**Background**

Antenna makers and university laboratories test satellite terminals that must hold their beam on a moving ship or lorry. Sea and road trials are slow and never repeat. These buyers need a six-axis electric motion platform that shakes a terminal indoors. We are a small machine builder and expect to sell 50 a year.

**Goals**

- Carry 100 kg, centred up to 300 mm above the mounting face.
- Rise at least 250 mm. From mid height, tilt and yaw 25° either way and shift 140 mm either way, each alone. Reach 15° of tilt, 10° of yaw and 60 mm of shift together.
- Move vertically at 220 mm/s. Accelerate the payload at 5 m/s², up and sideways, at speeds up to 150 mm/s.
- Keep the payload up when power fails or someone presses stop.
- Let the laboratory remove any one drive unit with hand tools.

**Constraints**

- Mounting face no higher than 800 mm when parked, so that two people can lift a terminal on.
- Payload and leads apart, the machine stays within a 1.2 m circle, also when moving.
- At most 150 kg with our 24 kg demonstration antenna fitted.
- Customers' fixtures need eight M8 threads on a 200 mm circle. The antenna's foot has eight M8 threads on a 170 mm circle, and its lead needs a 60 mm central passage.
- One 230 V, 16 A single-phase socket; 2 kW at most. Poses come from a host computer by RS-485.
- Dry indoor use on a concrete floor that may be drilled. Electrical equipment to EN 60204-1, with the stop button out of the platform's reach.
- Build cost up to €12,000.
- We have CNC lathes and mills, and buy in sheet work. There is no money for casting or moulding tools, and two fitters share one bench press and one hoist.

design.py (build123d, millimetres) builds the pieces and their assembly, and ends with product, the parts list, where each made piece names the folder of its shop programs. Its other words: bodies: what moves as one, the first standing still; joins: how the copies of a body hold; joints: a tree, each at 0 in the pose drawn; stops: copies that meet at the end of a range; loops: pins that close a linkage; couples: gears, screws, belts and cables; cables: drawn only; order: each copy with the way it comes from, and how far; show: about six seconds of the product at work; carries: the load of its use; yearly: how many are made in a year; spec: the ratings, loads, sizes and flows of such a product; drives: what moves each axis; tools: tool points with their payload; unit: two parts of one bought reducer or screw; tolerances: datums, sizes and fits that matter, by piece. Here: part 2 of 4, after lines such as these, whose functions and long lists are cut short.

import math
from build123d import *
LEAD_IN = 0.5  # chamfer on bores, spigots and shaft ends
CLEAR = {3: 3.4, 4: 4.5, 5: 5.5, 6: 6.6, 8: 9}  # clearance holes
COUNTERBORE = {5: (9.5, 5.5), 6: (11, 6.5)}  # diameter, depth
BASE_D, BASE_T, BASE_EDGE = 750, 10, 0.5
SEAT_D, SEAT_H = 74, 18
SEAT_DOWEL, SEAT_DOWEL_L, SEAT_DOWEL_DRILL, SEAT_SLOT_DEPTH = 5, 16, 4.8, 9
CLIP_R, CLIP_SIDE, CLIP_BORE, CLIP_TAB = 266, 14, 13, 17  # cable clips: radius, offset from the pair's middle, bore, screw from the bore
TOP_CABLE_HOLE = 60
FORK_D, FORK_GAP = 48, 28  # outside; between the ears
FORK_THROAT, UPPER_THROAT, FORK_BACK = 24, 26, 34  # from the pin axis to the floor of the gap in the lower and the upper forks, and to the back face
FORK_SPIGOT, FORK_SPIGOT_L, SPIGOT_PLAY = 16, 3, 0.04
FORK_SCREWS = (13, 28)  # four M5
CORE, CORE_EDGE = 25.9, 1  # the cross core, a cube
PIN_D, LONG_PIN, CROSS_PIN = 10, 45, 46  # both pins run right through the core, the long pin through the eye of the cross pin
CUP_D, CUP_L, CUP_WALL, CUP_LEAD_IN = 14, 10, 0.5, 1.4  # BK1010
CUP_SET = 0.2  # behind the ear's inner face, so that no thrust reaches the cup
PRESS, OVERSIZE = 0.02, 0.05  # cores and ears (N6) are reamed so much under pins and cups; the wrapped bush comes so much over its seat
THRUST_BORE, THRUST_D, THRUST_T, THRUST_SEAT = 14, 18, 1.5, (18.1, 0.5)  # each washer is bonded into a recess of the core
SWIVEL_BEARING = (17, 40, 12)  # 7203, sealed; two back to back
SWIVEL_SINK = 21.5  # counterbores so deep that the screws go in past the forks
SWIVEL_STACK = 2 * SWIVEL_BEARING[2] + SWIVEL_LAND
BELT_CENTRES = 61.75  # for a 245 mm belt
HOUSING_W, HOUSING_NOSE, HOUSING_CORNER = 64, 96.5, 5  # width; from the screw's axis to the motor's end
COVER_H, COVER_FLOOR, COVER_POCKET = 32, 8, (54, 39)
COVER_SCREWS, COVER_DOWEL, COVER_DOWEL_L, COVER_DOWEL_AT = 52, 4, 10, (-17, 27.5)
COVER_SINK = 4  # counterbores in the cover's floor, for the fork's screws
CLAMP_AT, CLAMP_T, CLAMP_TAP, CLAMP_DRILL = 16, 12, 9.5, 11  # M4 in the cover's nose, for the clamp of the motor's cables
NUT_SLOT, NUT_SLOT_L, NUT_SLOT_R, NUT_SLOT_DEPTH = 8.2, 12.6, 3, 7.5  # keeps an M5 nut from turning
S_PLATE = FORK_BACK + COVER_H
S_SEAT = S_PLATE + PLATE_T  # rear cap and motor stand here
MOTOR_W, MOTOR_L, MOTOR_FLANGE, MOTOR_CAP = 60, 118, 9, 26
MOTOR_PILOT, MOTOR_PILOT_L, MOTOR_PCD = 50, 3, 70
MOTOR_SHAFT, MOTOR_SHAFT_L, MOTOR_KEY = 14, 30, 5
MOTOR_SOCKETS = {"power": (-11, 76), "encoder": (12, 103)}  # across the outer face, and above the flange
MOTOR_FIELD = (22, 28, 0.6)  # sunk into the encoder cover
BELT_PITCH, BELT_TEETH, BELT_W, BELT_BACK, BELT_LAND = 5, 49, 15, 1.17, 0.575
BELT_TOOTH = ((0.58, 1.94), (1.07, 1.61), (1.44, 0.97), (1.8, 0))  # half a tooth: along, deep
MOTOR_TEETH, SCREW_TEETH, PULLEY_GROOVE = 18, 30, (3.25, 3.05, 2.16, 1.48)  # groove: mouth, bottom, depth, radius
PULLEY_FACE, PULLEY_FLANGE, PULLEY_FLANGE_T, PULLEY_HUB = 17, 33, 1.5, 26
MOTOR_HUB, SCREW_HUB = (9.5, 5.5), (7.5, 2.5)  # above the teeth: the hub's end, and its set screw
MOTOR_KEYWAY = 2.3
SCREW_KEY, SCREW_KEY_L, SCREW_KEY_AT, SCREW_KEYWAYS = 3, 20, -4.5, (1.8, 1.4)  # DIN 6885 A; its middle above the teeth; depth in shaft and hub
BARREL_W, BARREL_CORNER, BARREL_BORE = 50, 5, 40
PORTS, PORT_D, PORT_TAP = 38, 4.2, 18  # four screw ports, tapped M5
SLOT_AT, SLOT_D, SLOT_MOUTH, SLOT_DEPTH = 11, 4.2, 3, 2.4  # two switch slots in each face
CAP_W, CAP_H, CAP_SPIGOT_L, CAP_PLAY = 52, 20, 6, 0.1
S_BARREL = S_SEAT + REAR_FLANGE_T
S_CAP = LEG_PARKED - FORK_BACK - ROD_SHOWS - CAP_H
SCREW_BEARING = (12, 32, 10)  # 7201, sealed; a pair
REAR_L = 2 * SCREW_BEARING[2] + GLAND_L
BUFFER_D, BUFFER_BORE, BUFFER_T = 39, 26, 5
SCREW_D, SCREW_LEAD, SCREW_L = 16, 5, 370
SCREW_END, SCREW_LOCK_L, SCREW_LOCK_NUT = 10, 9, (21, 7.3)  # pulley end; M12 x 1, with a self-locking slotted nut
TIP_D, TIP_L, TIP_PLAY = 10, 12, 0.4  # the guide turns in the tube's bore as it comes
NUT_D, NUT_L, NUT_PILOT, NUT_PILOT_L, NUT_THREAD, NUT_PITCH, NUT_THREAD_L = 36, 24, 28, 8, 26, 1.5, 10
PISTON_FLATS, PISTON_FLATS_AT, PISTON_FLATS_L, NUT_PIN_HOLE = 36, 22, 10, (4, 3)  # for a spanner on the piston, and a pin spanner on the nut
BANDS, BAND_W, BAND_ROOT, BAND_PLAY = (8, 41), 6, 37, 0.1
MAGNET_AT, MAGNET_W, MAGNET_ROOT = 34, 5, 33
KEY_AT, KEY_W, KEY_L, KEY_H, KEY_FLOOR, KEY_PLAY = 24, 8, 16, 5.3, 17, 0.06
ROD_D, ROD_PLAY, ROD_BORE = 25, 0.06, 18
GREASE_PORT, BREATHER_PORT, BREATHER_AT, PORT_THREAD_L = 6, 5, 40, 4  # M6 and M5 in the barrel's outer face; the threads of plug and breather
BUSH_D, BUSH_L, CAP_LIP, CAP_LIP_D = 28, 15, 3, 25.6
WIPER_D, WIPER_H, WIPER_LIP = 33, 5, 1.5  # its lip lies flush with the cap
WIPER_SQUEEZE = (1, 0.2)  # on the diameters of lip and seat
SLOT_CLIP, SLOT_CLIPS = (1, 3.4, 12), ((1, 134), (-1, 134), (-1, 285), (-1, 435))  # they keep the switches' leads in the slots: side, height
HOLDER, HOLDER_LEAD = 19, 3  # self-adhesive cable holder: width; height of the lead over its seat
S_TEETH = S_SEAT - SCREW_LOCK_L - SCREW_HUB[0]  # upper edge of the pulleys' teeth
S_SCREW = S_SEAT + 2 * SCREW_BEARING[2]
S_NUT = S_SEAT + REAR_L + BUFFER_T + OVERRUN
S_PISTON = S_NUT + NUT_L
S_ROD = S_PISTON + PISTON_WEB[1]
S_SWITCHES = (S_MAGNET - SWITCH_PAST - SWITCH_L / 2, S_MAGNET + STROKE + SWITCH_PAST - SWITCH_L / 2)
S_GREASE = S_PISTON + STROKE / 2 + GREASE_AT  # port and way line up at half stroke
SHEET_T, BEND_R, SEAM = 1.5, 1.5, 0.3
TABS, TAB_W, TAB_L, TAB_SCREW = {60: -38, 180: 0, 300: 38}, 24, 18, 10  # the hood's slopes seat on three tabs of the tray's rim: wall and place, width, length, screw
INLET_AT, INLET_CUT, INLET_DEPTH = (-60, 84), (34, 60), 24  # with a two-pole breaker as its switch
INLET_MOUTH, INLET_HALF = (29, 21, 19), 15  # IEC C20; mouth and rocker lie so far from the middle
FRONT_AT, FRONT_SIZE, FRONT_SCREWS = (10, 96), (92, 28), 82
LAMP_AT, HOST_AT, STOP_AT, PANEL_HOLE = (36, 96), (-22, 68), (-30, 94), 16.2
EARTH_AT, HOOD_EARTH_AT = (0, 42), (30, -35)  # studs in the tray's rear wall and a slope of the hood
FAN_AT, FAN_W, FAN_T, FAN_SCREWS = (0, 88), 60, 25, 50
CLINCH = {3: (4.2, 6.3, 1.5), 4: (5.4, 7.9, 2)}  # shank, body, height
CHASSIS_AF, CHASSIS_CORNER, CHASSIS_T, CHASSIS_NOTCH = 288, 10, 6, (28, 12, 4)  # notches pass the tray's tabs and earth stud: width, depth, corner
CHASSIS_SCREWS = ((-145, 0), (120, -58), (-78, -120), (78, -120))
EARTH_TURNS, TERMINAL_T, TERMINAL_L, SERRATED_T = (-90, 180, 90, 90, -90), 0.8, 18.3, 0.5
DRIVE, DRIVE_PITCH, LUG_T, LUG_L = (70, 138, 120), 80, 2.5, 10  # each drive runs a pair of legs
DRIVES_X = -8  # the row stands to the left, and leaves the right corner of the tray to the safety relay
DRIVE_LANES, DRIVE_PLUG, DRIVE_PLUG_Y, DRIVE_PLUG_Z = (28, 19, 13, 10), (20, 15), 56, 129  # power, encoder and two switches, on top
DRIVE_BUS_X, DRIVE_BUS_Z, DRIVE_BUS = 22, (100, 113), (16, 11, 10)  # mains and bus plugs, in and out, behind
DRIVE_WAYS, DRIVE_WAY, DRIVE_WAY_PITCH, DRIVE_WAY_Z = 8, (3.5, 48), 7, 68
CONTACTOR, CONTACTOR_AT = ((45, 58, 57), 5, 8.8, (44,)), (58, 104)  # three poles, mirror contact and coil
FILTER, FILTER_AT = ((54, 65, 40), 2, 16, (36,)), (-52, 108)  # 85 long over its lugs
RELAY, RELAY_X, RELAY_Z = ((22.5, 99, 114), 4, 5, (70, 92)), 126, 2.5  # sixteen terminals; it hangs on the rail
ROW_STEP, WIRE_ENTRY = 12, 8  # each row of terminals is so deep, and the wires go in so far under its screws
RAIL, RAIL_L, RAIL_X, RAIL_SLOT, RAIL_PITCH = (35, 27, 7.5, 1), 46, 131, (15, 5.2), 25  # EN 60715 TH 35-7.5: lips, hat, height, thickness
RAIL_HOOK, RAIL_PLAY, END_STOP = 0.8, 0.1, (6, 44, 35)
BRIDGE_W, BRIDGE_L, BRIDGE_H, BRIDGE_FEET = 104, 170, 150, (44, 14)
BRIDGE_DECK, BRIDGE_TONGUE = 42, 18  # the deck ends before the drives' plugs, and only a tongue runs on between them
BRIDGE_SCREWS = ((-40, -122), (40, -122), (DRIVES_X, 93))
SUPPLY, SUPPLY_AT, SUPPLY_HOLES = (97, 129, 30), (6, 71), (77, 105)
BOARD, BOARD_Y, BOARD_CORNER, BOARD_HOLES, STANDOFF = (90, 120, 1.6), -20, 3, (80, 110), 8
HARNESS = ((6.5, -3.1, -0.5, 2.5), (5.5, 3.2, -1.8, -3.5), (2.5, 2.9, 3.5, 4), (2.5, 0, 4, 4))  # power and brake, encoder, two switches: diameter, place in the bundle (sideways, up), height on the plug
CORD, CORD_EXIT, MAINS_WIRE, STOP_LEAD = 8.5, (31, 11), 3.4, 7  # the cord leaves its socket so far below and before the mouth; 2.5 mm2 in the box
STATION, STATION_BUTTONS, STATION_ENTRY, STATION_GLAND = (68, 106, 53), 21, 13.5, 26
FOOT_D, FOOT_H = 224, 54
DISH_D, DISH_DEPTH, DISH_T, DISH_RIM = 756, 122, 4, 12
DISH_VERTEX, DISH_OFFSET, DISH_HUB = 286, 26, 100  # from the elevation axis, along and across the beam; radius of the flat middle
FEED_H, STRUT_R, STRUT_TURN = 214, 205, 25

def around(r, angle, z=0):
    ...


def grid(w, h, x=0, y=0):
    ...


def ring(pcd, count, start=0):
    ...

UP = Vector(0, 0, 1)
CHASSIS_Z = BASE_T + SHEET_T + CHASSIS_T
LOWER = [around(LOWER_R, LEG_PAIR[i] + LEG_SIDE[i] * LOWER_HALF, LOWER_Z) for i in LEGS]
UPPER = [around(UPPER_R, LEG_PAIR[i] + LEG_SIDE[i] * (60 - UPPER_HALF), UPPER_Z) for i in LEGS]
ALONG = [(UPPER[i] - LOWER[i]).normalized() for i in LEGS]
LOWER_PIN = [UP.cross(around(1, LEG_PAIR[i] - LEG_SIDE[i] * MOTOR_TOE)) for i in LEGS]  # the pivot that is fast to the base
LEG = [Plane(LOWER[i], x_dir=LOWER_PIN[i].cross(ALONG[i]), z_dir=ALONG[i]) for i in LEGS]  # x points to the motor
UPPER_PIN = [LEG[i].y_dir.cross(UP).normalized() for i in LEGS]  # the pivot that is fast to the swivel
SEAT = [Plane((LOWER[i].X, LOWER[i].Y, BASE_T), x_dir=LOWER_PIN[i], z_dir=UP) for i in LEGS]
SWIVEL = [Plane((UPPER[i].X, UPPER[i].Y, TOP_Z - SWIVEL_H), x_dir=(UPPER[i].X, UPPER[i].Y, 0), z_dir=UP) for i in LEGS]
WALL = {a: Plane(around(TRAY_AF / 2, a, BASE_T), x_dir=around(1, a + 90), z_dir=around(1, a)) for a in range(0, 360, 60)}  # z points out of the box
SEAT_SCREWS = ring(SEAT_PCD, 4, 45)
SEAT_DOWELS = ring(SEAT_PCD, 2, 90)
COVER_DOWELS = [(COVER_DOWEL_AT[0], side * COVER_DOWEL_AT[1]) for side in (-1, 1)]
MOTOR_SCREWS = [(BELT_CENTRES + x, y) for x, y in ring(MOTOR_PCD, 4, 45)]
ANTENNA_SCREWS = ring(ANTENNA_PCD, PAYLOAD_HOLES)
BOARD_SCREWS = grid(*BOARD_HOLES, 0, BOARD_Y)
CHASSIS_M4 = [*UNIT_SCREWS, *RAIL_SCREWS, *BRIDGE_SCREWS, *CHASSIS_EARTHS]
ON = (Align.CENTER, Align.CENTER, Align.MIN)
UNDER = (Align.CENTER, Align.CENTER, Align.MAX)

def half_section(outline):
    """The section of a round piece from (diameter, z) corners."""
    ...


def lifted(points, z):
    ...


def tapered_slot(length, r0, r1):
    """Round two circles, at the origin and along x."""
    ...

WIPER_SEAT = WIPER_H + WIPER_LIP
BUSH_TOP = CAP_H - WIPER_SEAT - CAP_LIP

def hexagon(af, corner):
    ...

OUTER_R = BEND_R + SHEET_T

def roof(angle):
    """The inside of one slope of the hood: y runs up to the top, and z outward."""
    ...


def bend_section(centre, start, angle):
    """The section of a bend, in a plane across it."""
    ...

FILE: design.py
def make_front_plate():
    with BuildPart() as plate:
        with BuildSketch():
            RectangleRounded(*FRONT_SIZE, 2)
            with Locations((LAMP_AT[0] - FRONT_AT[0], 0)):
                Circle(PANEL_HOLE / 2, mode=Mode.SUBTRACT)
            with GridLocations(FRONT_SCREWS, 0, 2, 1):
                Circle(CLEAR[3] / 2, mode=Mode.SUBTRACT)
        extrude(amount=SHEET_T)
    return plate.part


def chassis_outline():
    with BuildSketch() as outline:
        add(hexagon(CHASSIS_AF, CHASSIS_CORNER))
        width, depth, corner = CHASSIS_NOTCH
        with Locations(*[Rot(0, 0, a) * Pos(at, -CHASSIS_AF / 2) for a, at in TABS.items()]):
            RectangleRounded(width, 2 * depth, corner, mode=Mode.SUBTRACT)
    return outline.sketch


def make_chassis_plate():
    """Carries the drives and switchgear. It clamps the tray's bare floor on a bare patch of the base plate, which it earths and which takes its heat"""
    with BuildPart() as plate:
        extrude(chassis_outline(), amount=CHASSIS_T)
        with Locations(*CHASSIS_SCREWS):
            Hole(CLEAR[5] / 2)
        with Locations(*CHASSIS_M4):
            Hole(4 / 2)
    return plate.part


def make_bridge():
    """Spans the drives, with the controller on top and the 24 V supply on its front leg"""
    half = BRIDGE_L / 2
    with BuildPart() as bridge:
        with BuildSketch(Plane.XY.offset(BRIDGE_H)):
            with Locations((DRIVES_X, 0)):
                Rectangle(BRIDGE_TONGUE, BRIDGE_L - 2 * OUTER_R)
            with Locations((0, BRIDGE_DECK)):
                Rectangle(BRIDGE_W, BRIDGE_DECK + half - OUTER_R, align=(Align.CENTER, Align.MAX))
        extrude(amount=-SHEET_T)
        for side, x, width, foot in ((-1, 0, BRIDGE_W, BRIDGE_FEET[0]), (1, DRIVES_X, BRIDGE_TONGUE, BRIDGE_FEET[1])):
            across = Plane((x, 0, 0), x_dir=(0, side, 0), z_dir=(side, 0, 0))
            extrude(across * bend_section((half - OUTER_R, BRIDGE_H - OUTER_R), 0, 90), amount=width / 2, both=True)
            with Locations((x, side * (half - SHEET_T / 2), OUTER_R)):
                Box(width, SHEET_T, BRIDGE_H - 2 * OUTER_R, align=ON)
            extrude(across * bend_section((half + BEND_R, OUTER_R), 180, 90), amount=width / 2, both=True)
            with Locations((x, side * (half + (foot + BEND_R) / 2), 0)):
                Box(width, foot - BEND_R, SHEET_T, align=ON)
        with Locations(*lifted(BRIDGE_SCREWS, SHEET_T)):
            Hole(CLEAR[5] / 2, SHEET_T)
        with Locations(*lifted(BOARD_SCREWS, BRIDGE_H)):
            Hole(CLINCH[3][0] / 2, SHEET_T)
        with BuildSketch(Plane.XZ.offset(half)):
            with Locations(*grid(*SUPPLY_HOLES, *SUPPLY_AT)):
                Circle(CLEAR[3] / 2)
        extrude(amount=-SHEET_T, mode=Mode.SUBTRACT)
    return bridge.part


def make_controller_board():
    """One processor turns the host's pose into six leg lengths, and a second watches the pose that the encoders give"""
    with BuildPart() as board:
        with BuildSketch():
            RectangleRounded(*BOARD[:2], BOARD_CORNER)
            with Locations(*grid(*BOARD_HOLES)):
                Circle(3.2 / 2, mode=Mode.SUBTRACT)
        extrude(amount=BOARD[2])
    return board.part


# ================================================================ standard parts
CAP_HEADS = {3: (5.5, 2.5), 4: (7, 3), 5: (8.5, 4), 6: (10, 5), 8: (13, 6)}  # ISO 4762: head, key
BUTTON_HEADS = {3: (5.7, 1.65, 2), 4: (7.6, 2.2, 2.5), 5: (9.5, 2.75, 3)}  # ISO 7380: head, height, key


def hex_sketch(af, z):
    with BuildSketch(Plane.XY.offset(z)) as sketch:
        RegularPolygon(af / 2, 6, major_radius=False)
    return sketch.sketch


def make_cap_screw(d, length):
    head, key = CAP_HEADS[d]
    with BuildPart() as screw:
        revolve(half_section([(0, -length), (0.8 * d, -length), (d, 0.1 * d - length), (d, 0), (head, 0), (head, 0.9 * d), (0.9 * head, d), (0, d)]), Axis.Z)
        extrude(hex_sketch(key, d), amount=-0.55 * d, mode=Mode.SUBTRACT)
    return screw.part


def make_button_screw(d, length):
    head, high, key = BUTTON_HEADS[d]
    with BuildPart() as screw:
        revolve(half_section([(0, -length), (0.8 * d, -length), (d, 0.1 * d - length), (d, 0), (head, 0), (head, 0.15 * high), (0.85 * head, 0.55 * high), (0.5 * head, high), (0, high)]), Axis.Z)
        extrude(hex_sketch(key, high), amount=-0.6 * high, mode=Mode.SUBTRACT)
    return screw.part


def make_set_screw(d, length):
    with BuildPart() as screw:
        revolve(half_section([(0, -length), (0.77 * d, -length), (d, 0.12 * d - length), (d, 0), (0, 0)]), Axis.Z)
        extrude(hex_sketch(d / 2, 0), amount=-0.4 * length, mode=Mode.SUBTRACT)
    return screw.part


def make_nut(d, af, high):
    with BuildPart() as nut:
        revolve(half_section([(d, 0), (af, 0), (1.2 * af, 0.06 * af), (1.2 * af, high - 0.06 * af), (af, high), (d, high)]), Axis.Z)
        extrude(hex_sketch(af, 0), amount=high, mode=Mode.INTERSECT)
    return nut.part


def make_nylon_nut(d, af, high, overall):
    with BuildPart() as nut:
        add(make_nut(d, af, high))
        revolve(half_section([(d, high), (0.94 * af, high), (0.8 * af, overall), (d, overall)]), Axis.Z)
    return nut.part


def make_shaft_nut(d, outside, high):
    """Slotted, with a nylon ring; it bears on z = 0."""
    with BuildPart() as nut:
        revolve(half_section([(d, 0), (outside - 3, 0), (outside, 1), (outside, 0.7 * high), (outside - 3, high), (d, high)]), Axis.Z)
        with PolarLocations(outside / 2, 4):
            Box(2.6, 3, high, align=ON, mode=Mode.SUBTRACT)
    return nut.part


def make_key(width, length, high):
    """Round-ended; it lies along x, on z = 0."""
    with BuildPart() as key:
        with BuildSketch():
            SlotOverall(length, width)
        extrude(amount=high)
    return key.part


def make_breather():
    """Its head seats on z = 0, and holds a sintered disc."""
    with BuildPart() as breather:
        extrude(hex_sketch(8, 0), amount=3.5)
        Cylinder(BREATHER_PORT / 2, PORT_THREAD_L, align=UNDER)
        with Locations((0, 0, 2.5)):
            Cylinder(2.5 / 2, 7.5, align=UNDER, mode=Mode.SUBTRACT)
    return breather.part


def make_grease_plug():
    """Its head seats on z = 0; the thread ends inside the barrel's wall."""
    with BuildPart() as plug:
        Cylinder(10 / 2, 2.5, align=ON)
        chamfer(plug.edges().group_by(Axis.Z)[-1], LEAD_IN)
        Cylinder(GREASE_PORT / 2, PORT_THREAD_L, align=UNDER)
        extrude(hex_sketch(3, 2.5), amount=-3, mode=Mode.SUBTRACT)
    return plug.part


def make_o_ring(bore, cord):
    with BuildPart() as seal:
        Torus((bore + cord) / 2, cord / 2)
    return seal.part


def make_ring(bore, outside, high):
    with BuildPart() as piece:
        Cylinder(outside / 2, high, align=ON)
        Hole(bore / 2)
    return piece.part


def make_split_ring(bore, outside, high):
    with BuildPart() as piece:
        Cylinder(outside / 2, high, align=ON)
        Hole(bore / 2)
        Box(outside, 1, 3 * high, align=(Align.MAX, Align.CENTER, Align.CENTER), mode=Mode.SUBTRACT)
    return piece.part


def make_pin(d, length):
    with BuildPart() as pin:
        Cylinder(d / 2, length, align=ON)
        chamfer(pin.edges().filter_by(GeomType.CIRCLE), min(0.1 * d, LEAD_IN))
    return pin.part


def make_clinch_nut(d):
    shank, body, high = CLINCH[d]
    with BuildPart() as nut:
        revolve(half_section([(d, -0.9), (shank, -0.9), (shank, 0), (body, 0), (body, high), (d, high)]), Axis.Z)
    return nut.part


def make_inner_ring(bore, outside, width):
    return make_ring(bore, bore + 0.32 * (outside - bore), width)


def make_outer_ring(bore, outside, width):
    """With its balls and shields."""
    inside, land = bore + 0.34 * (outside - bore), bore + 0.7 * (outside - bore)
    with BuildPart() as piece:
        revolve(half_section([(inside, 0.3), (land, 0.3), (land, 0), (outside - 0.6, 0), (outside, 0.3), (outside, width - 0.3), (outside - 0.6, width), (land, width), (land, width - 0.3), (inside, width - 0.3)]), Axis.Z)
    return piece.part


def make_needle_cup():
    """With its needles; it stands on its closed end."""
    with BuildPart() as cup:
        Cylinder(CUP_D / 2, CUP_L, align=ON)
        chamfer(cup.edges().filter_by(GeomType.CIRCLE), 0.3)
        with Locations((0, 0, CUP_L)):
            Hole(PIN_D / 2 + 0.015, CUP_L - CUP_WALL)
    return cup.part


def make_wiper():
    """As it comes, before rod and seat squeeze it."""
    lip, seat = ROD_D - WIPER_SQUEEZE[0], WIPER_D + WIPER_SQUEEZE[1]
    with BuildPart() as wiper:
        revolve(half_section([(ROD_D + 2, 0), (seat, 0), (seat, WIPER_H), (ROD_D + 3, WIPER_H), (ROD_D + 1, WIPER_SEAT), (lip, WIPER_SEAT), (lip, WIPER_H), (ROD_D + 2, WIPER_H / 2)]), Axis.Z)
    return wiper.part


# ================================================================ bought drive parts
def make_ball_screw():
    """z = 0 is the shoulder on the bearings."""
    journal = 2 * SCREW_BEARING[2] + SCREW_LOCK_L
    with BuildPart() as screw:
        Cylinder(SCREW_D / 2, SCREW_L, align=ON)
        Cylinder(SCREW_BEARING[0] / 2, journal, align=UNDER)
        Cylinder(SCREW_END / 2, S_SCREW - S_TEETH + PULLEY_FACE, align=UNDER)
        Cylinder(TIP_D / 2 - 0.02, SCREW_L + TIP_L, align=ON)
        ends = screw.edges().filter_by(GeomType.CIRCLE).sort_by(Axis.Z)
        chamfer([ends[0], ends[-1]], LEAD_IN)
        with BuildSketch(Plane((SCREW_END / 2 - SCREW_KEYWAYS[0], 0, S_TEETH + SCREW_KEY_AT - S_SCREW), x_dir=UP, z_dir=(1, 0, 0))):
            SlotOverall(SCREW_KEY_L, SCREW_KEY)
        extrude(amount=SCREW_KEY, mode=Mode.SUBTRACT)
        with Locations((0, 0, SCREW_L + TIP_L)):
            Hole(6 / 2, 14)
    return screw.part


def make_ball_nut():
    with BuildPart() as nut:
        for d, length in ((NUT_D, NUT_L), (NUT_PILOT - SPIGOT_PLAY, NUT_L + NUT_PILOT_L), (NUT_THREAD, NUT_L + NUT_PILOT_L + NUT_THREAD_L)):
            Cylinder(d / 2, length, align=ON)
        Hole(SCREW_D / 2 + 0.03)
        with Locations(Location((NUT_D / 2, 0, NUT_L / 2), (0, 90, 0))):
            Hole(NUT_PIN_HOLE[0] / 2, NUT_PIN_HOLE[1])
    return nut.part


def pitch_radius(teeth):
    return teeth * BELT_PITCH / (2 * math.pi)


def pulley(teeth, first_groove, hub, bore, key, keyway, flanged):
    """The teeth lie below z = 0, the hub above it; keyway and set screw point along x."""
    (top, bottom, depth, radius), r = PULLEY_GROOVE, pitch_radius(teeth) - BELT_LAND
    with BuildSketch() as groove:
        Polygon((0.3, top / 2), (-depth, bottom / 2), (-depth, -bottom / 2), (0.3, -top / 2), align=None)
        fillet(groove.vertices().sort_by(Axis.X)[:2], radius)
    with BuildPart() as wheel:
        with BuildSketch():
            Circle(r)
            with PolarLocations(r, teeth, first_groove):
                add(groove.sketch, mode=Mode.SUBTRACT)
        extrude(amount=-PULLEY_FACE)
        Cylinder(PULLEY_HUB / 2, hub[0], align=ON)
        if flanged:
            with Locations((0, 0, 0), (0, 0, -PULLEY_FACE - PULLEY_FLANGE_T)):
                Cylinder(PULLEY_FLANGE / 2, PULLEY_FLANGE_T, align=ON)
        Hole(bore / 2)
        Box(bore / 2 + keyway, key, 4 * PULLEY_FACE, align=(Align.MIN, Align.CENTER, Align.CENTER), mode=Mode.SUBTRACT)
        with Locations(Location((0, 0, hub[1]), (0, 90, 0))):
            Cylinder(4 / 2, PULLEY_HUB, align=ON, mode=Mode.SUBTRACT)
    return wheel.part


def make_screw_pulley():
    return pulley(SCREW_TEETH, 180 / SCREW_TEETH, SCREW_HUB, SCREW_END, SCREW_KEY, SCREW_KEYWAYS[1], False)


def make_motor_pulley():
    return pulley(MOTOR_TEETH, 0, MOTOR_HUB, MOTOR_SHAFT, MOTOR_KEY, MOTOR_KEYWAY, True)


def belt_point(s, out):
    """s along the pitch line, clockwise from the far side of the screw's pulley, and out from it."""
    large, small, length = pitch_radius(SCREW_TEETH), pitch_radius(MOTOR_TEETH), BELT_TEETH * BELT_PITCH
    if s > length / 2:
        x, y = belt_point(length - s, out)
        return x, -y
    wrap = math.acos((small - large) / BELT_CENTRES)  # on half of the screw's pulley
    left = (length / 2 - s) / small
    if left < math.pi - wrap:
        return BELT_CENTRES + (small + out) * math.cos(left), (small + out) * math.sin(left)
    turn = min(s / large, wrap)
    run = s - large * turn
    return run * math.sin(turn) - (large + out) * math.cos(turn), run * math.cos(turn) + (large + out) * math.sin(turn)


def make_belt():
    tooth = [(-u, h) for u, h in BELT_TOOTH[::-1]] + list(BELT_TOOTH)
    with BuildPart() as belt:
        with BuildSketch():
            add(tapered_slot(BELT_CENTRES, pitch_radius(SCREW_TEETH) + BELT_BACK, pitch_radius(MOTOR_TEETH) + BELT_BACK))
            Polygon(*[belt_point((k + 0.5) * BELT_PITCH + u, -BELT_LAND - h) for k in range(BELT_TEETH) for u, h in tooth][::-1], align=None, mode=Mode.SUBTRACT)
        extrude(amount=BELT_W / 2, both=True)
    return belt.part


def make_motor_case():
    """z = 0 is the flange's face; the sockets look along +x."""
    with BuildPart() as case:
        with BuildSketch() as flange:
            Rectangle(MOTOR_W, MOTOR_W)
            chamfer(flange.vertices(), 2)
            with Locations(*ring(MOTOR_PCD, 4, 45)):
                Circle(CLEAR[5] / 2, mode=Mode.SUBTRACT)
        extrude(amount=MOTOR_FLANGE)
        Cylinder(MOTOR_PILOT / 2, MOTOR_PILOT_L, align=UNDER)
        with BuildSketch(Plane.XY.offset(MOTOR_FLANGE)):  # stator and brake, fluted for the screws
            Rectangle(MOTOR_W, MOTOR_W)
            with Locations(*grid(MOTOR_W, MOTOR_W)):
                RectangleRounded(22, 22, 6, mode=Mode.SUBTRACT)
        extrude(amount=MOTOR_L - MOTOR_FLANGE - MOTOR_CAP)
        with BuildSketch(Plane.XY.offset(MOTOR_L - MOTOR_CAP)) as cap:  # encoder cover
            Rectangle(MOTOR_W - 2, MOTOR_W - 2)
            chamfer(cap.vertices(), 17)
        extrude(amount=MOTOR_CAP)
        chamfer(case.edges().group_by(Axis.Z)[-1], 2)
        with BuildSketch(Plane.XY.offset(MOTOR_L)):  # field of the rating plate
            RectangleRounded(*MOTOR_FIELD[:2], 2)
        extrude(amount=-MOTOR_FIELD[2], mode=Mode.SUBTRACT)
        with BuildSketch(Plane.XY.offset(MOTOR_FLANGE + 4), Plane.XY.offset(60)):  # seams of the end shields
            Rectangle(2 * MOTOR_W, 2 * MOTOR_W)
            Rectangle(MOTOR_W - 1, MOTOR_W - 1, mode=Mode.SUBTRACT)
        extrude(amount=0.8, mode=Mode.SUBTRACT)
        for y, z in MOTOR_SOCKETS.values():
            with Locations((MOTOR_W / 2, y, z)):
                Box(6, 16, 18)
        revolve(half_section([(0, -MOTOR_PILOT_L), (MOTOR_SHAFT + 0.06, -MOTOR_PILOT_L), (MOTOR_SHAFT + 0.06, 18), (31, 18), (31, 62), (MOTOR_SHAFT + 0.06, 62), (MOTOR_SHAFT + 0.06, 100.1), (0, 100.1)]), Axis.Z, mode=Mode.SUBTRACT)
    return case.part


def make_motor_shaft():
    with BuildPart() as shaft:
        revolve(half_section([(0, -MOTOR_SHAFT_L), (MOTOR_SHAFT - 1, -MOTOR_SHAFT_L), (MOTOR_SHAFT, 0.5 - MOTOR_SHAFT_L), (MOTOR_SHAFT, 18.1), (30, 18.1), (30, 61.9), (MOTOR_SHAFT, 61.9), (MOTOR_SHAFT, 100), (0, 100)]), Axis.Z)
        with BuildSketch(Plane((0, 0, -MOTOR_SHAFT_L / 2 - 2), x_dir=UP, z_dir=(1, 0, 0))):
            SlotOverall(22, MOTOR_KEY)
        extrude(amount=MOTOR_SHAFT / 2 + 2)
    return shaft.part


def make_motor_plug():
    """Keyed and angled: it seats on x = 0, and the cable leaves toward -z."""
    with BuildPart() as plug:
        Box(12, 14, 18, align=(Align.MIN, Align.CENTER, Align.CENTER))
        chamfer(plug.edges().group_by(Axis.X)[-1], 1.5)
        with Locations((6, 0, -9)):
            Cylinder(4.5, 6, align=UNDER)
    return plug.part


# ================================================================ bought electrical parts
def lugged(size):
    """A unit with a screw lug at each end."""
    with BuildPart() as unit:
        Box(*size, align=ON)
        fillet(unit.edges().filter_by(Axis.Z), 1.5)
        Box(14, size[1] + 2 * LUG_L, LUG_T, align=ON)
        with GridLocations(0, size[1] + LUG_L, 1, 2):
            Hole(CLEAR[4] / 2)
    return unit.part


def make_servo_drive():
    """Two axes. Its own fan, inside, draws air through the heat sink from front to rear."""
    _, length, high = DRIVE
    with BuildPart() as drive:
        add(lugged(DRIVE))
        with Locations((0, 0, DRIVE_WAY_Z)):
            with GridLocations(DRIVE_WAY_PITCH, 0, DRIVE_WAYS, 1):
                Box(DRIVE_WAY[0], length, DRIVE_WAY[1], mode=Mode.SUBTRACT)
        for x, width in ((DRIVE_LANES[0], 10), (DRIVE_LANES[1], 7), (sum(DRIVE_LANES[2:]) / 2, 6)):  # motor, encoder and switch plugs
            with Locations((-x, DRIVE_PLUG_Y, high), (x, DRIVE_PLUG_Y, high)):
                Box(width, *DRIVE_PLUG, align=ON)
        with Locations(*[(side * DRIVE_BUS_X, length / 2, z) for z in DRIVE_BUS_Z for side in (-1, 1)]):  # a driver passes between these plugs to the lug
            Box(*DRIVE_BUS, align=(Align.CENTER, Align.MIN, Align.CENTER))
    return drive.part


def switchgear(body, unit):
    """Steps a body down to its rows of terminals: the screws are turned from above, and the wires go in at the ends."""
    (width, length, high), poles, pitch, rows = unit
    with BuildPart() as gear:
        add(body)
        for turn in (0, 180):
            for row, z in enumerate(rows):
                with Locations(Rot(0, 0, turn) * Pos(0, length / 2 - (row + 0.5) * ROW_STEP, z)):
                    Box(width, ROW_STEP, high, align=ON, mode=Mode.SUBTRACT)
                    with GridLocations(pitch, 0, poles, 1):
                        Hole(min(0.35 * pitch, 2.5), 2)
                        with Locations(Location((0, ROW_STEP / 2, -WIRE_ENTRY), (-90, 0, 0))):
                            Hole(1.5, 1)
    return gear.part


def make_contactor():
    return switchgear(lugged(CONTACTOR[0]), CONTACTOR)


def make_mains_filter():
    return switchgear(lugged(FILTER[0]), FILTER)


def rail_module(size):
    """A body whose foot hooks under both lips of the rail, which runs along x."""
    lips, _, high, thick = RAIL
    with BuildPart() as module:
        Box(*size, align=ON)
        Box(size[0], lips - 2 * RAIL_HOOK, high - RELAY_Z, align=ON, mode=Mode.SUBTRACT)
        with Locations((0, 0, high - RELAY_Z)):
            Box(size[0], lips + RAIL_PLAY, thick + RAIL_PLAY, align=UNDER, mode=Mode.SUBTRACT)
    return module.part


def make_safety_relay():
    return switchgear(rail_module(RELAY[0]), RELAY)


def make_rail():
    lips, hat, high, thick = RAIL
    with BuildPart() as rail:
        Box(RAIL_L, hat, high, align=ON)
        with Locations((0, 0, high)):
            Box(RAIL_L, lips, thick, align=UNDER)
            Box(RAIL_L, hat - 2 * thick, high - thick, align=UNDER, mode=Mode.SUBTRACT)
        with BuildSketch():
            with GridLocations(RAIL_PITCH, 0, 2, 1):
                SlotOverall(*RAIL_SLOT)
        extrude(amount=thick, mode=Mode.SUBTRACT)
    return rail.part


def make_power_supply():
    """It seats on z = 0; the terminals are at +y."""
    w, length, high = SUPPLY
    with BuildPart() as supply:
        Box(w, length, high, align=ON)
        with Locations((0, length / 2, 16)):
            Box(w, 34, high, align=ON, mode=Mode.SUBTRACT)
        with Locations((0, length / 2 - 8.5, 16)):
            with GridLocations(9.5, 0, 8, 1):
                Box(1.5, 15, 9, align=ON)
        with Locations((0, -8, high)):
            with GridLocations(10, 0, 8, 1):
                Box(4, 90, 2, mode=Mode.SUBTRACT)
        with Locations(*grid(*SUPPLY_HOLES)):
            Cylinder(3 / 2, 3.5, align=ON, mode=Mode.SUBTRACT)
    return supply.part


INLET_TABS = ((-7, INLET_HALF), (7, INLET_HALF), (0, -INLET_HALF))  # live, neutral, earth


def make_mains_inlet():
    with BuildPart() as inlet:
        with BuildSketch():
            RectangleRounded(INLET_CUT[0] + 4, INLET_CUT[1] + 4, 2)
        extrude(amount=3)
        with BuildSketch():
            RectangleRounded(INLET_CUT[0] - 0.4, INLET_CUT[1] - 0.4, 2.3)
        extrude(amount=-INLET_DEPTH)
        with Locations((0, -INLET_HALF, 3)):
            Box(*INLET_MOUTH, align=UNDER, mode=Mode.SUBTRACT)
        with Locations(Location((0, INLET_HALF, 3), (0, 9, 0))):  # rocker
            Box(24, 16, 5)
        with Locations(*lifted(INLET_TABS, -INLET_DEPTH)):
            Box(0.8, 6.3, 8, align=UNDER)
        with BuildSketch(Plane.XZ):  # snaps
            for side in (-1, 1):
                Polygon(*[(side * (INLET_CUT[0] / 2 + x), -SHEET_T - z) for x, z in ((-0.5, 0.1), (0.6, 0.1), (-0.5, 7))][::-side], align=None)
        extrude(amount=4, both=True)
    return inlet.part


def make_cord_socket():
    """The angled C19 end of the mains cord."""
    (w, h, deep), (below, before) = INLET_MOUTH, CORD_EXIT
    with BuildPart() as socket:
        Box(w + PRESS, h + PRESS, deep, align=UNDER)
        with Locations((0, -5, 0)):
            Box(w + 2, 34, 2 * before, align=ON)
        fillet(socket.edges().group_by(Axis.Z)[-1], 4)
        with Locations(Location((0, 0, before), (90, 0, 0))):
            Cylinder(6.5, below, align=ON)
    return socket.part


def make_mains_plug():
    with BuildPart() as plug:
        revolve(half_section([(0, 0), (10, 0), (13, 14), (30, 24), (36, 30), (36, 48), (0, 48)]), Axis.Z)
        with Locations((-9.5, 0, 48), (9.5, 0, 48)):
            Cylinder(2.4, 19, align=ON)
    return plug.part


def make_host_adapter():
    """USB plug with an RS-485 converter in its grip."""
    with BuildPart() as plug:
        Box(44, 18, 10, align=(Align.MIN, Align.CENTER, Align.MIN))
        fillet(plug.edges().filter_by(Axis.X), 2)
        with Locations((50, 0, 5)):
            Box(12, 12, 4.5)
    return plug.part


def make_host_socket():
    with BuildPart() as socket:
        revolve(half_section([(0, -19), (9, -19), (9, -15), (16, -15), (16, 0), (20, 0), (20, 4), (12, 4), (12, -5), (0, -5)]), Axis.Z)
    return socket.part


def make_host_plug():
    """M12, angled; the cable leaves along +x."""
    with BuildPart() as plug:
        revolve(half_section([(0, -4), (12, -4), (12, 4), (15, 4), (15, 14), (13, 14), (13, 28), (10, 30), (0, 30)]), Axis.Z)
        with Locations(Location((0, 0, 22), (0, 90, 0))):
            Cylinder(5, 22, align=ON)
    return plug.part


def make_pilot_lamp():
    with BuildPart() as lamp:
        revolve(half_section([(0, -24), (16, -24), (16, 0), (18, 0), (18, 1), (16, 2), (10.5, 2), (8, 3.2), (0, 3.8)]), Axis.Z)
    return lamp.part


def make_stop_station():
    """The box of emergency stop and start button, with their collars; the lead leaves by a gland along -y."""
    w, length, high = STATION
    with BuildPart() as box:
        with BuildSketch():
            RectangleRounded(w, length, 5)
        extrude(amount=high)
        fillet(box.edges().group_by(Axis.Z)[-1], 2)
        with Locations((0, -STATION_BUTTONS), (0, STATION_BUTTONS)):
            Cylinder(29.5 / 2, high + 11, align=ON)
        with Locations(Location((0, -length / 2, STATION_ENTRY), (90, 0, 0))):
            Cylinder(12, STATION_GLAND, align=ON)
    return box.part


def make_start_button():
    with BuildPart() as button:
        revolve(half_section([(0, 11), (22.5, 11), (22.5, 13), (20.5, 14), (0, 14)]), Axis.Z)
    return button.part


def make_stop_button():
    with BuildPart() as button:
        revolve(half_section([(0, 11), (18, 11), (18, 20), (40, 20), (40, 39), (0, 39)]), Axis.Z)
        fillet(button.edges().group_by(Axis.Z)[-1], 9)
    return button.part

def make_cable_gland(d, bore, cables):
    """With its rubber insert, which is slit so that it goes round cables that have their plugs on; cables: diameter and place."""
    af, high = d + 4, 0.75 * d + 11
    with BuildPart() as gland:
        revolve(half_section([(0, -9), (d, -9), (d, 8), (af - 1, 8), (af - 1, high), (0, high)]), Axis.Z)
        fillet(gland.edges().group_by(Axis.Z)[-1], 4.5)
        extrude(hex_sketch(af, 0), amount=6.5)
        extrude(hex_sketch(af, 7.5), amount=d / 2)
        with Locations((0, 0, high / 2)):
            Hole(bore / 2, high)
        for cable_d, at in cables:
            with Locations(at):
                Hole(cable_d / 2)
    return gland.part


def make_fan():
    with BuildPart() as fan:
        with BuildSketch(Plane.XY, Plane.XY.offset(FAN_T - 4)):
            RectangleRounded(FAN_W, FAN_W, 4)
            with Locations(*grid(FAN_SCREWS, FAN_SCREWS)):
                Circle(4.3 / 2, mode=Mode.SUBTRACT)
        extrude(amount=4)
        Cylinder(FAN_W / 2 - 0.2, FAN_T, align=ON)
        Hole(FAN_W / 2 - 1.5)
        Cylinder(15.5, FAN_T - 0.5, align=ON)
        with PolarLocations(22, 3, 90):  # struts
            Box(14.5, 3.5, 3, align=ON)
        with Locations((0, 0, 14)):
            with PolarLocations(20, 7):  # blades
                Box(13, 18, 1, rotation=(50, 0, 0))
    return fan.part


def make_ring_terminal():
    with BuildPart() as terminal:
        Cylinder(4.25, TERMINAL_T, align=ON)
        Box(9, 4, TERMINAL_T, align=(Align.MIN, Align.CENTER, Align.MIN))
        Hole(4.3 / 2)
        with Locations(Location((7.8, 0, 2.5), (0, 90, 0))):
            Cylinder(2.45, 10.5, align=ON)
    return terminal.part


def make_cable_clip():
    """The cables run along x through it; its screw stands at +y."""
    r = CLIP_BORE / 2 + 2
    with BuildPart() as clip:
        with BuildSketch(Plane.YZ):
            with Locations((0, r)):
                Circle(r)
            Rectangle(CLIP_TAB + 6, 1.6, align=(Align.MIN, Align.MIN))
            with Locations((0, r)):
                Circle(CLIP_BORE / 2, mode=Mode.SUBTRACT)
        extrude(amount=6, both=True)
        with Locations((0, CLIP_TAB, 1.6)):
            Hole(CLEAR[5] / 2, 1.6)
    return clip.part


def make_cable_clamp():
    """The motor's cables run along x, and it seats on z = 0. Its two halves are drawn shut, as one"""
    with BuildPart() as clamp:
        Box(CLAMP_T, 3 * CLAMP_T, CLAMP_T, align=ON)
        fillet(clamp.edges().filter_by(Axis.X).group_by(Axis.Z)[-1], 3)
        Hole(CLEAR[4] / 2)
        for (y, _), (d, *_) in zip(MOTOR_SOCKETS.values(), HARNESS):
            with Locations(Location((0, y, CLAMP_T / 2), (0, 90, 0))):
                Hole(d / 2)
    return clamp.part


def make_slot_clip():
    with BuildPart() as clip:
        Box(*SLOT_CLIP, align=(Align.MIN, Align.CENTER, Align.CENTER))
    return clip.part


def make_tie_mount():
    """Self-adhesive; the lead runs along x through it."""
    with BuildPart() as mount:
        Box(HOLDER, HOLDER, 1, align=UNDER)
        Box(7, 8, 2 * HOLDER_LEAD, align=UNDER)
        with Locations(Location((0, 0, -HOLDER_LEAD), (0, 90, 0))):
            Hole(3.2 / 2)
    return mount.part


def make_coaxial_plug():
    with BuildPart() as plug:
        revolve(half_section([(0, 0), (5, 0), (7, 14), (7, 20), (11, 20), (11, 30), (9, 30), (9, 23), (1, 23), (1, 31), (0, 31)]), Axis.Z)
    return plug.part


# ================================================================ the antenna: the payload, drawn from outside only
# Foot and turret: z = 0 is the top plate, x the way the dish looks. Cradle, sector, dish, horn and feed: z is the beam, counted from the elevation axis.
def make_antenna_foot():
    with BuildPart() as foot:
        with BuildSketch():
            RegularPolygon(FOOT_D / 2, 12)
            with PolarLocations(FOOT_D / 2, 12):  # seams between the panels
                Rectangle(8, 4, mode=Mode.SUBTRACT)
        extrude(amount=FOOT_H - 4)
        Cylinder(FOOT_D / 2 - 12, FOOT_H, align=ON)
        Hole(TOP_CABLE_HOLE / 2)
        with Locations(*ANTENNA_SCREWS):
            Cylinder(8 / 2, 20, align=ON, mode=Mode.SUBTRACT)
    return foot.part


def make_antenna_turret():
    with BuildPart() as turret:
        for z, (w, h, x, corner) in ((FOOT_H, (200, 200, 0, 56)), (FOOT_H + 30, (236, 250, 20, 18))):
            with BuildSketch(Plane.XY.offset(z)) as deck:
                with Locations((x, 0)):
                    Rectangle(w, h)
                chamfer(deck.vertices(), corner)
        loft()
        for y, outline in ((103, ((120, 84), (120, 96), (-20, 232), (-56, 232), (-80, 176), (-80, 84))), (-125, ((120, 84), (120, 190), (20, 240), (-56, 232), (-80, 176), (-80, 84)))):
            with BuildSketch(Plane.XZ.offset(-y)):  # the two cheeks
                Polygon(*outline, align=None)
            extrude(amount=-22)
        with Locations((116, -40, 84)):  # azimuth drive
            Box(44, 134, 96, align=ON)
        with Locations((-86, -13, 84)):
            Box(24, 188, 70, align=ON)
        with Locations((-89, 105, 84)):  # bracket of the junction box
            Box(18, 14, 70, align=ON)
        with BuildSketch(Plane.XZ.offset(-125)):  # sunk panel in the near cheek
            Polygon((84, 96), (-8, 186), (-66, 166), (-66, 96), align=None)
        extrude(amount=5, mode=Mode.SUBTRACT)
    return turret.part


def make_antenna_heat_sink():
    with BuildPart() as sink:
        Box(10, 62, 104, align=(Align.MIN, Align.CENTER, Align.CENTER))
        with Locations((10, 0, 0)):
            with GridLocations(0, 11.4, 1, 6):
                Box(12, 5, 104, align=(Align.MIN, Align.CENTER, Align.CENTER))
            with Locations(Rot(90, 0, 0)):  # cross cuts in the fins
                with GridLocations(0, 18, 1, 5):
                    Box(12, 4, 62, align=(Align.MIN, Align.CENTER, Align.CENTER), mode=Mode.SUBTRACT)
    return sink.part


def make_antenna_junction_box():
    with BuildPart() as box:
        Box(36, 34, 44)
        chamfer(box.edges(), 3)
        with Locations(Location((0, 17, -10), (-90, 0, 0)), Location((0, 17, 10), (-90, 0, 0))):
            Cylinder(7, 8, align=ON)
    return box.part


def make_antenna_cradle():
    with BuildPart() as cradle:
        with Locations((0, 0, -30)):
            Box(150, 170, 200, align=ON)
        chamfer(cradle.edges().group_by(Axis.Z)[0].filter_by(Axis.Y), 30)
        Cylinder(26, 206, rotation=(90, 0, 0))
        with Locations((DISH_OFFSET, 0, 170)):  # hub behind the dish
            Cone(100, 150, 70, align=ON)
        with Locations((DISH_OFFSET, 0, 240)):
            Cone(150, 150 - 20, DISH_VERTEX - DISH_T - 240, align=ON)
        for size, at in (((96, 44, 70), (20, 106, 112)), ((44, 92, 76), (96, 50, 104)), ((40, 70, 60), (94, -48, 150))):  # amplifier and receiver boxes
            with Locations(at):
                Box(*size)
        with Locations((20, 128, 122)):
            Box(72, 6, 20, mode=Mode.SUBTRACT)
    return cradle.part


def make_antenna_sector():
    """The elevation gear."""
    with BuildPart() as sector:
        with BuildSketch(Plane.XZ.offset(-85)):
            Circle(104)
            Circle(86, mode=Mode.SUBTRACT)
            with PolarLocations(0, 3, 20):
                Rectangle(190, 16)
            Circle(46)
            Circle(26, mode=Mode.SUBTRACT)
            with Locations((0, 50)):
                Rectangle(300, 100, align=(Align.CENTER, Align.MIN), mode=Mode.SUBTRACT)
        extrude(amount=-12)
    return sector.part


def make_antenna_converter():
    with BuildPart() as box:
        Box(56, 70, 66)
        chamfer(box.edges(), 4)
    return box.part


def make_antenna_waveguide():
    with BuildPart() as guide:
        Box(104, 44, 22, align=(Align.MIN, Align.CENTER, Align.CENTER))
        with GridLocations(0, 20, 1, 2):
            Box(104, 8, 34, align=(Align.MIN, Align.CENTER, Align.CENTER))
    return guide.part


def dish_z(r):
    return DISH_VERTEX + DISH_DEPTH * (2 * r / DISH_D) ** 2


def make_antenna_dish():
    edge = DISH_D / 2
    face = [(r, dish_z(r)) for r in (DISH_HUB, 170, 240, 310, edge - DISH_T)]
    back = [(r, z - DISH_T) for r, z in face]
    with BuildPart() as dish:
        with BuildSketch(Plane.XZ):
            with BuildLine():
                Spline(*face)
                Polyline(face[-1], (edge, face[-1][1]), (edge, face[-1][1] - DISH_RIM), (edge - DISH_T, face[-1][1] - DISH_RIM), back[-1])
                Spline(*back)
                Polyline(back[0], (DISH_HUB, DISH_VERTEX - DISH_T), (0, DISH_VERTEX - DISH_T), (0, face[0][1]), face[0])
            make_face()
        revolve(axis=Axis.Z)
    return dish.part


def make_antenna_horn():
    floor, hub = dish_z(DISH_HUB), 2 * DISH_HUB - 4
    with BuildPart() as horn:
        revolve(half_section([(0, floor), (hub, floor), (hub, floor + 8), (hub - 10, floor + 8), (hub - 10, floor + 4), (70, floor + 4), (60, floor + 16), (28, floor + 18), (28, floor + 28),
                              (42, floor + 44), (34, floor + 44), (22, floor + 28), (0, floor + 28)]), Axis.Z)
        with Locations((0, 0, floor + 4)):
            with PolarLocations(76, 6, 10):
                Cylinder(5, 5, align=ON)
            with PolarLocations(hub / 2, 3, 40):  # the rim is broken into three arcs
                Box(14, 36, 4, align=ON, mode=Mode.SUBTRACT)
    return horn.part


def make_antenna_feed():
    """The subreflector on three twin struts."""
    top = DISH_VERTEX + FEED_H
    with BuildPart() as feed:
        revolve(half_section([(0, top - 24), (44, top - 20), (48, top - 4), (76, top), (76, top + 6), (40, top + 8), (40, top + 20), (14, top + 20), (14, top + 32), (0, top + 32)]), Axis.Z)
        with Locations((0, 0, top + 2)):  # clamps of the struts, and the adjusting screws between them
            with PolarLocations(30, 3, STRUT_TURN - 90):
                Box(22, 20, 14, align=ON)
            with PolarLocations(30, 3, STRUT_TURN - 30):
                Cylinder(5, 18, align=ON)
        for k in range(3):
            out = around(1, STRUT_TURN + 120 * k)
            foot = out * STRUT_R + UP * (dish_z(STRUT_R) + 7.95)
            for end, d in ((out * 30 + UP * (top + 2) + out.cross(UP) * 8, 11), (out * 18 + UP * (top - 12) - out.cross(UP) * 8, 6)):
                with Locations(Plane(foot, z_dir=end - foot)):
                    Cylinder(d / 2, (end - foot).length, align=ON)
            with Locations(foot):
                Sphere(7.5)
    return feed.part


# ================================================================ where each copy stands, and on which body
PLACES = {}
OVER = Rot(180, 0, 0)
ORDER, JOINS = [], []


def place(piece, body, *locations):
    """Notes the copies of a piece, and gives their names."""
    known = PLACES.setdefault(piece, [])
    known += [(body, at) for at in locations]
    return [f"{piece}-{n + 1}" for n in range(len(known) - len(locations), len(known))]


def copies(piece, shape):
    return [at * shape for _, at in PLACES[piece]]


def pattern(frame, points, z, turn=Location()):
    return [frame * Pos(x, y, z) * turn for x, y in points]


def facing(point, way):
    return Plane(point, z_dir=way).location


def xyz(v):
    return [round(c, 5) for c in v]


def fit(steps, names, way, travel, join=None, to=None):
    """One step of the assembly, and the join that it makes."""
    steps.append({"put": names, "from": xyz(way), "travel": travel})
    if join:
        JOINS.extend([name, to[0], join] for name in names)
    return names


def fit_group(steps, name, group, way, travel):
    steps += [{"group": name, "steps": group}]
    fit(steps, [f"@{name}"], way, travel)


def start(names):
    return [{"put": names}]


def fit_bearing(steps, kind, outer_body, inner_body, at, way, travel):
    return fit(steps, place(f"{kind} outer ring", outer_body, at) + place(f"{kind} inner ring", inner_body, at), way, travel)


def fit_cups(steps, body, fork_name, centre, axis):
    for side in (-1, 1):
        fit(steps, place("Needle cup", body, facing(centre + axis * (side * (FORK_GAP / 2 + CUP_SET + CUP_L)), axis * -side)), axis * side, 14, "press", fork_name)


def build_joint(body, centre, first, second):
    """A universal joint is closed under the bench press, with the core on a backing block and stepped drifts that set the depths.
    It is greased for life and changed whole. Each fork is given as its piece, body, pins' axis and the way its ears point."""
    core = place("Cross core", body, Plane(centre, x_dir=first[2], z_dir=first[2].cross(second[2])).location)
    group = start(core)
    for way in (axis * side for axis in (first[2], second[2]) for side in (-1, 1)):
        fit(group, place("Thrust washer", body, facing(centre + way * (CORE / 2 - THRUST_SEAT[1]), way)), way, 12, "glue", core)
        fit(group, place("Joint seal", body, facing(centre + way * ((CORE + FORK_GAP) / 4), way)), way, 12)
    forks = [place(piece, on, Plane(centre, x_dir=axis, z_dir=ears).location) for piece, on, axis, ears in (first, second)]
    steps, (_, on, axis, ears) = start(forks[0]), first
    fit_group(steps, f"core of {body}", group, ears, 40)
    fit(steps, place("Cross pin", body, Plane(centre, x_dir=second[2], z_dir=axis).location), axis, 50, "press", core)
    fit_cups(steps, on, forks[0], centre, axis)
    _, on, axis, ears = second
    fit(steps, forks[1], -ears, 45)
    fit(steps, place("Long pin", body, facing(centre - axis * (LONG_PIN / 2), axis)), axis, 50, "press", core)
    fit_cups(steps, on, forks[1], centre, axis)
    return steps, forks


def build_foot(i):
    """The belt cover with the leg's lower joint."""
    n, leg, w = i + 1, LEG[i].location, ALONG[i]
    barrel = f"cylinder {n}"
    cover = place("Belt cover", barrel, leg * Pos(0, 0, FORK_BACK))
    steps = start(cover)
    joint, _ = build_joint(f"lower cross {n}", LOWER[i], ("Flange fork", "base", LOWER_PIN[i], UP), ("Flange fork", barrel, LEG[i].x_dir, -w))
    fit_group(steps, f"lower joint {n}", joint, -w, 10)
    fit(steps, place("Cap screw M5x12", barrel, *pattern(leg, grid(*FORK_SCREWS), FORK_BACK + COVER_FLOOR - COVER_SINK)), w, 45)
    return steps, cover


def build_cylinder(i):
    """One electric cylinder with its lower joint, as it is built on the bench."""
    n, leg, w, x, y = i + 1, LEG[i].location, ALONG[i], LEG[i].x_dir, LEG[i].y_dir
    barrel, screw, rod, rotor = f"cylinder {n}", f"screw {n}", f"rod {n}", f"rotor {n}"
    at = lambda s, dx=0, dy=0: leg * Pos(dx, dy, s)
    sideways = Rot(0, 90, 0)
    cap = place("Rear cap", barrel, at(S_SEAT))
    steps = start(cap)
    for k in (0, 1):
        fit_bearing(steps, "Screw bearing", barrel, screw, at(S_SEAT + k * SCREW_BEARING[2]), w, 35)
    fit(steps, place("Bearing gland", barrel, at(S_SCREW)), w, 15, "glue", cap)
    fit(steps, place("Buffer", barrel, at(S_SEAT + REAR_L)), w, 10, "glue", cap)
    fit(steps, place("Ball screw", screw, at(S_SCREW)) + place("Ball nut", rod, at(S_NUT)), w, 75)
    fit(steps, place("Screw lock nut", screw, at(S_SEAT) * OVER), -w, 40)
    piston = fit(steps, place("Piston", rod, at(S_PISTON)), w, 350)
    fit(steps, place("Set screw M4x5", rod, at(S_PISTON + NUT_PILOT_L / 2, (NUT_PILOT - SPIGOT_PLAY) / 2 + 5) * sideways), x, 12)
    steps.append({"put": place("Guide band", rod, *[at(S_PISTON + z) for z in BANDS]) + place("Magnet ring", rod, at(S_PISTON + MAGNET_AT)), "in_place": "opened"})
    for side in (-1, 1):
        fit(steps, place("Piston key", rod, at(S_PISTON + KEY_AT, 0, side * KEY_FLOOR) * Plane((0, 0, 0), x_dir=UP, z_dir=(0, side, 0)).location), y * side, 10)
    fit(steps, place("Tip guide", screw, at(S_SCREW + SCREW_L)), w, 15)
    fit(steps, place("Washer M6", screw, at(S_SCREW + SCREW_L + TIP_L)), w, 5)
    fit(steps, place("Cap screw M6x12", screw, at(S_SCREW + SCREW_L + TIP_L + 1.6)), w, 15)
    ram = fit(steps, place("Rod", rod, at(S_ROD)), w, 330, "glue", piston)
    tube = fit(steps, place("Barrel", barrel, at(S_BARREL)), w, 465)
    fit(steps, place("Breather", barrel, at(S_BARREL + BREATHER_AT, BARREL_W / 2) * sideways), x, 10)
    fit(steps, place("Grease plug", barrel, at(S_GREASE, BARREL_W / 2) * sideways), x, 10)
    fit(steps, place("Limit switch", barrel, *[at(s, SLOT_DEPTH - BARREL_W / 2, side * SLOT_AT) for s, side in zip(S_SWITCHES, (1, -1))]), w, 365, "clamp", tube)
    fit(steps, place("Slot clip", barrel, *[at(s, -BARREL_W / 2, side * SLOT_AT) for side, s in SLOT_CLIPS]), -x, 5, "press", tube)
    front = place("Front cap", barrel, at(S_CAP))
    group = start(front)
    fit(group, place("Rod bush", barrel, at(S_CAP + BUSH_TOP - BUSH_L)), -w, 40, "press", front)
    fit(group, place("Wiper", barrel, at(S_CAP + CAP_H - WIPER_SEAT)), w, 10, "press", front)
    fit(group, place("Buffer", barrel, at(S_CAP - CAP_SPIGOT_L - BUFFER_T)), -w, 10, "glue", front)
    fit_group(steps, f"front cap {n}", group, w, 50)
    fit(steps, place("Cap screw M5x30", barrel, *pattern(leg, grid(PORTS, PORTS), S_CAP + CAP_H - COUNTERBORE[5][1])), w, 40)
    plate = fit(steps, place("Motor plate", barrel, at(S_PLATE)), -w, 45)
    fit(steps, place("Cap screw M5x25", barrel, *pattern(leg, grid(PORTS, PORTS), S_PLATE + COUNTERBORE[5][1], OVER)), -w, 35)
    fit(steps, place("Pulley key", screw, at(S_TEETH + SCREW_KEY_AT, SCREW_END / 2 - SCREW_KEYWAYS[0]) * sideways), x, 5)
    fit(steps, place("Screw pulley", screw, at(S_TEETH)), -w, 30)
    fit(steps, place("Set screw M4x6", screw, at(S_TEETH + SCREW_HUB[1], SCREW_END / 2 - SCREW_KEYWAYS[0] + SCREW_KEY + 6) * sideways), x, 10)
    motor = at(S_SEAT, BELT_CENTRES)
    group = start(place("Motor case", barrel, motor) + place("Motor shaft", rotor, motor) + place("Motor plug", barrel, *[motor * Pos(MOTOR_W / 2 + 3, *p) for p in MOTOR_SOCKETS.values()]))
    fit(group, place("Motor pulley", rotor, at(S_TEETH, BELT_CENTRES)), -w, 30)
    fit(group, place("Set screw M4x4", rotor, at(S_TEETH + MOTOR_HUB[1], BELT_CENTRES + MOTOR_SHAFT / 2 + 2 + 4) * sideways), x, 12)
    fit_group(steps, f"motor {n}", group, w, 45)
    fit(steps, place("Lock nut M5", barrel, *pattern(leg, MOTOR_SCREWS, S_PLATE + NUT_SLOT_DEPTH, OVER)), -w, 10)
    fit(steps, place("Cap screw M5x20", barrel, *pattern(leg, MOTOR_SCREWS, S_SEAT + MOTOR_FLANGE)), w, 140)
    # The endless belt is hooked over the motor's pulley, slid onto the screw's, and tensioned by moving the motor
    steps.append({"put": place("Belt", barrel, at(S_TEETH - PULLEY_FACE / 2)), "in_place": "wound"})
    fit(steps, place("Dowel 4x10", barrel, *pattern(leg, COVER_DOWELS, S_PLATE - COVER_DOWEL_L / 2)), -w, 10, "press", plate)
    group, cover = build_foot(i)
    fit_group(steps, f"foot {n}", group, -w, 30)
    fit(steps, place("Cap screw M5x35", barrel, *pattern(leg, grid(COVER_SCREWS, COVER_SCREWS), FORK_BACK + COUNTERBORE[5][1], OVER)), -w, 45)
    nose = at(FORK_BACK + CLAMP_AT, HOUSING_NOSE) * sideways
    fit(steps, place("Cable clamp", barrel, nose), x, 10)
    fit(steps, place("Button screw M4x20", barrel, nose * Pos(0, 0, CLAMP_T)), x, 25)
    fit(steps, place("Tie mount", barrel, *[at(FORK_BACK + CLAMP_AT, -HOUSING_W / 2, side * SLOT_AT) * sideways for side in (-1, 1)]), -x, 10, "glue", cover)
    return steps, ram


def build_seat(i):
    seat = SEAT[i].location
    # Dowels are m6 in reamed holes, here and in the motor plate, and are drawn at their nominal size
    fit(ORDER, place("Dowel 5x16", "base", *pattern(seat, SEAT_DOWELS, -SEAT_DOWEL_L / 2)), UP, 12, "press", ["Base plate-1"])
    fit(ORDER, place("Lower seat", "base", seat), UP, 15)
    fit(ORDER, place("Cap screw M6x20", "base", *pattern(seat, SEAT_SCREWS, SEAT_H - COUNTERBORE[6][1])), UP, 30)


def build_swivel(steps, i):
    """The upper joint in its swivel, screwed under the top plate. The fork goes into the lower bearing while a tube through the housing backs its inner ring.
    Then the fork's base stands on a split anvil beside its ears, and a drift that bears on both rings presses the upper bearing home."""
    n, at, body = i + 1, SWIVEL[i].location, f"swivel {i + 1}"
    housing = place("Swivel housing", "platform", at)
    group = start(housing)
    lower = fit_bearing(group, "Swivel bearing", "platform", body, at, -UP, 30)
    joint, (rod_fork, swivel_fork) = build_joint(f"upper cross {n}", UPPER[i], ("Rod fork", f"rod {n}", LEG[i].y_dir, ALONG[i]), ("Swivel fork", body, UPPER_PIN[i], -UP))
    fit_group(group, f"upper joint {n}", joint, -UP, 50)
    upper = fit_bearing(group, "Swivel bearing", "platform", body, at * Pos(0, 0, SWIVEL_STACK - SWIVEL_BEARING[2]), UP, 30)
    JOINS.extend(join for outer, inner in (lower, upper) for join in ([outer, housing[0], "press"], [inner, swivel_fork[0], "press"]))
    fit(group, place("Swivel nut", body, at * Pos(0, 0, SWIVEL_STACK)), UP, 20)  # sets the preload
    fit_group(steps, f"swivel unit {n}", group, -UP, 10)
    for x, y in SEAT_SCREWS:  # each comes in from the side, past the forks
        outward = SWIVEL[i].x_dir * x + SWIVEL[i].y_dir * y
        steps.append({"put": place("Cap screw M6x30", "platform", at * Pos(x, y, SWIVEL_SINK) * OVER), "path": [xyz(UP * -53), xyz(outward * 1.5)]})
    return rod_fork


def on_wall(angle, at, out=0):
    return WALL[angle].location * Pos(*at, out)


def fit_earth(steps, at, way):
    """The terminal of an earth lead on its stud; at is the sheet's inner face, and the lead leaves along its x."""
    for name, z in (("Earth terminal", 0), ("Serrated washer", TERMINAL_T), ("Nut M4", TERMINAL_T + SERRATED_T)):
        fit(steps, place(name, "base", at * Pos(0, 0, z)), way, 15)


def on_roof(angle, at, out=0):
    return Pos(0, 0, BASE_T) * roof(angle).location * Pos(*at, out)


TRAY_EARTH = on_wall(180, EARTH_AT, -SHEET_T) * OVER * Rot(0, 0, 180)
HOOD_EARTH = on_roof(240, HOOD_EARTH_AT) * OVER * Rot(0, 0, 90)
RELAY_PLACE = Pos(RELAY_X, 0, CHASSIS_Z + RELAY_Z)
CONTACTOR_PLACE, FILTER_PLACE = (Pos(*at, CHASSIS_Z) * Rot(0, 0, 90) for at in (CONTACTOR_AT, FILTER_AT))
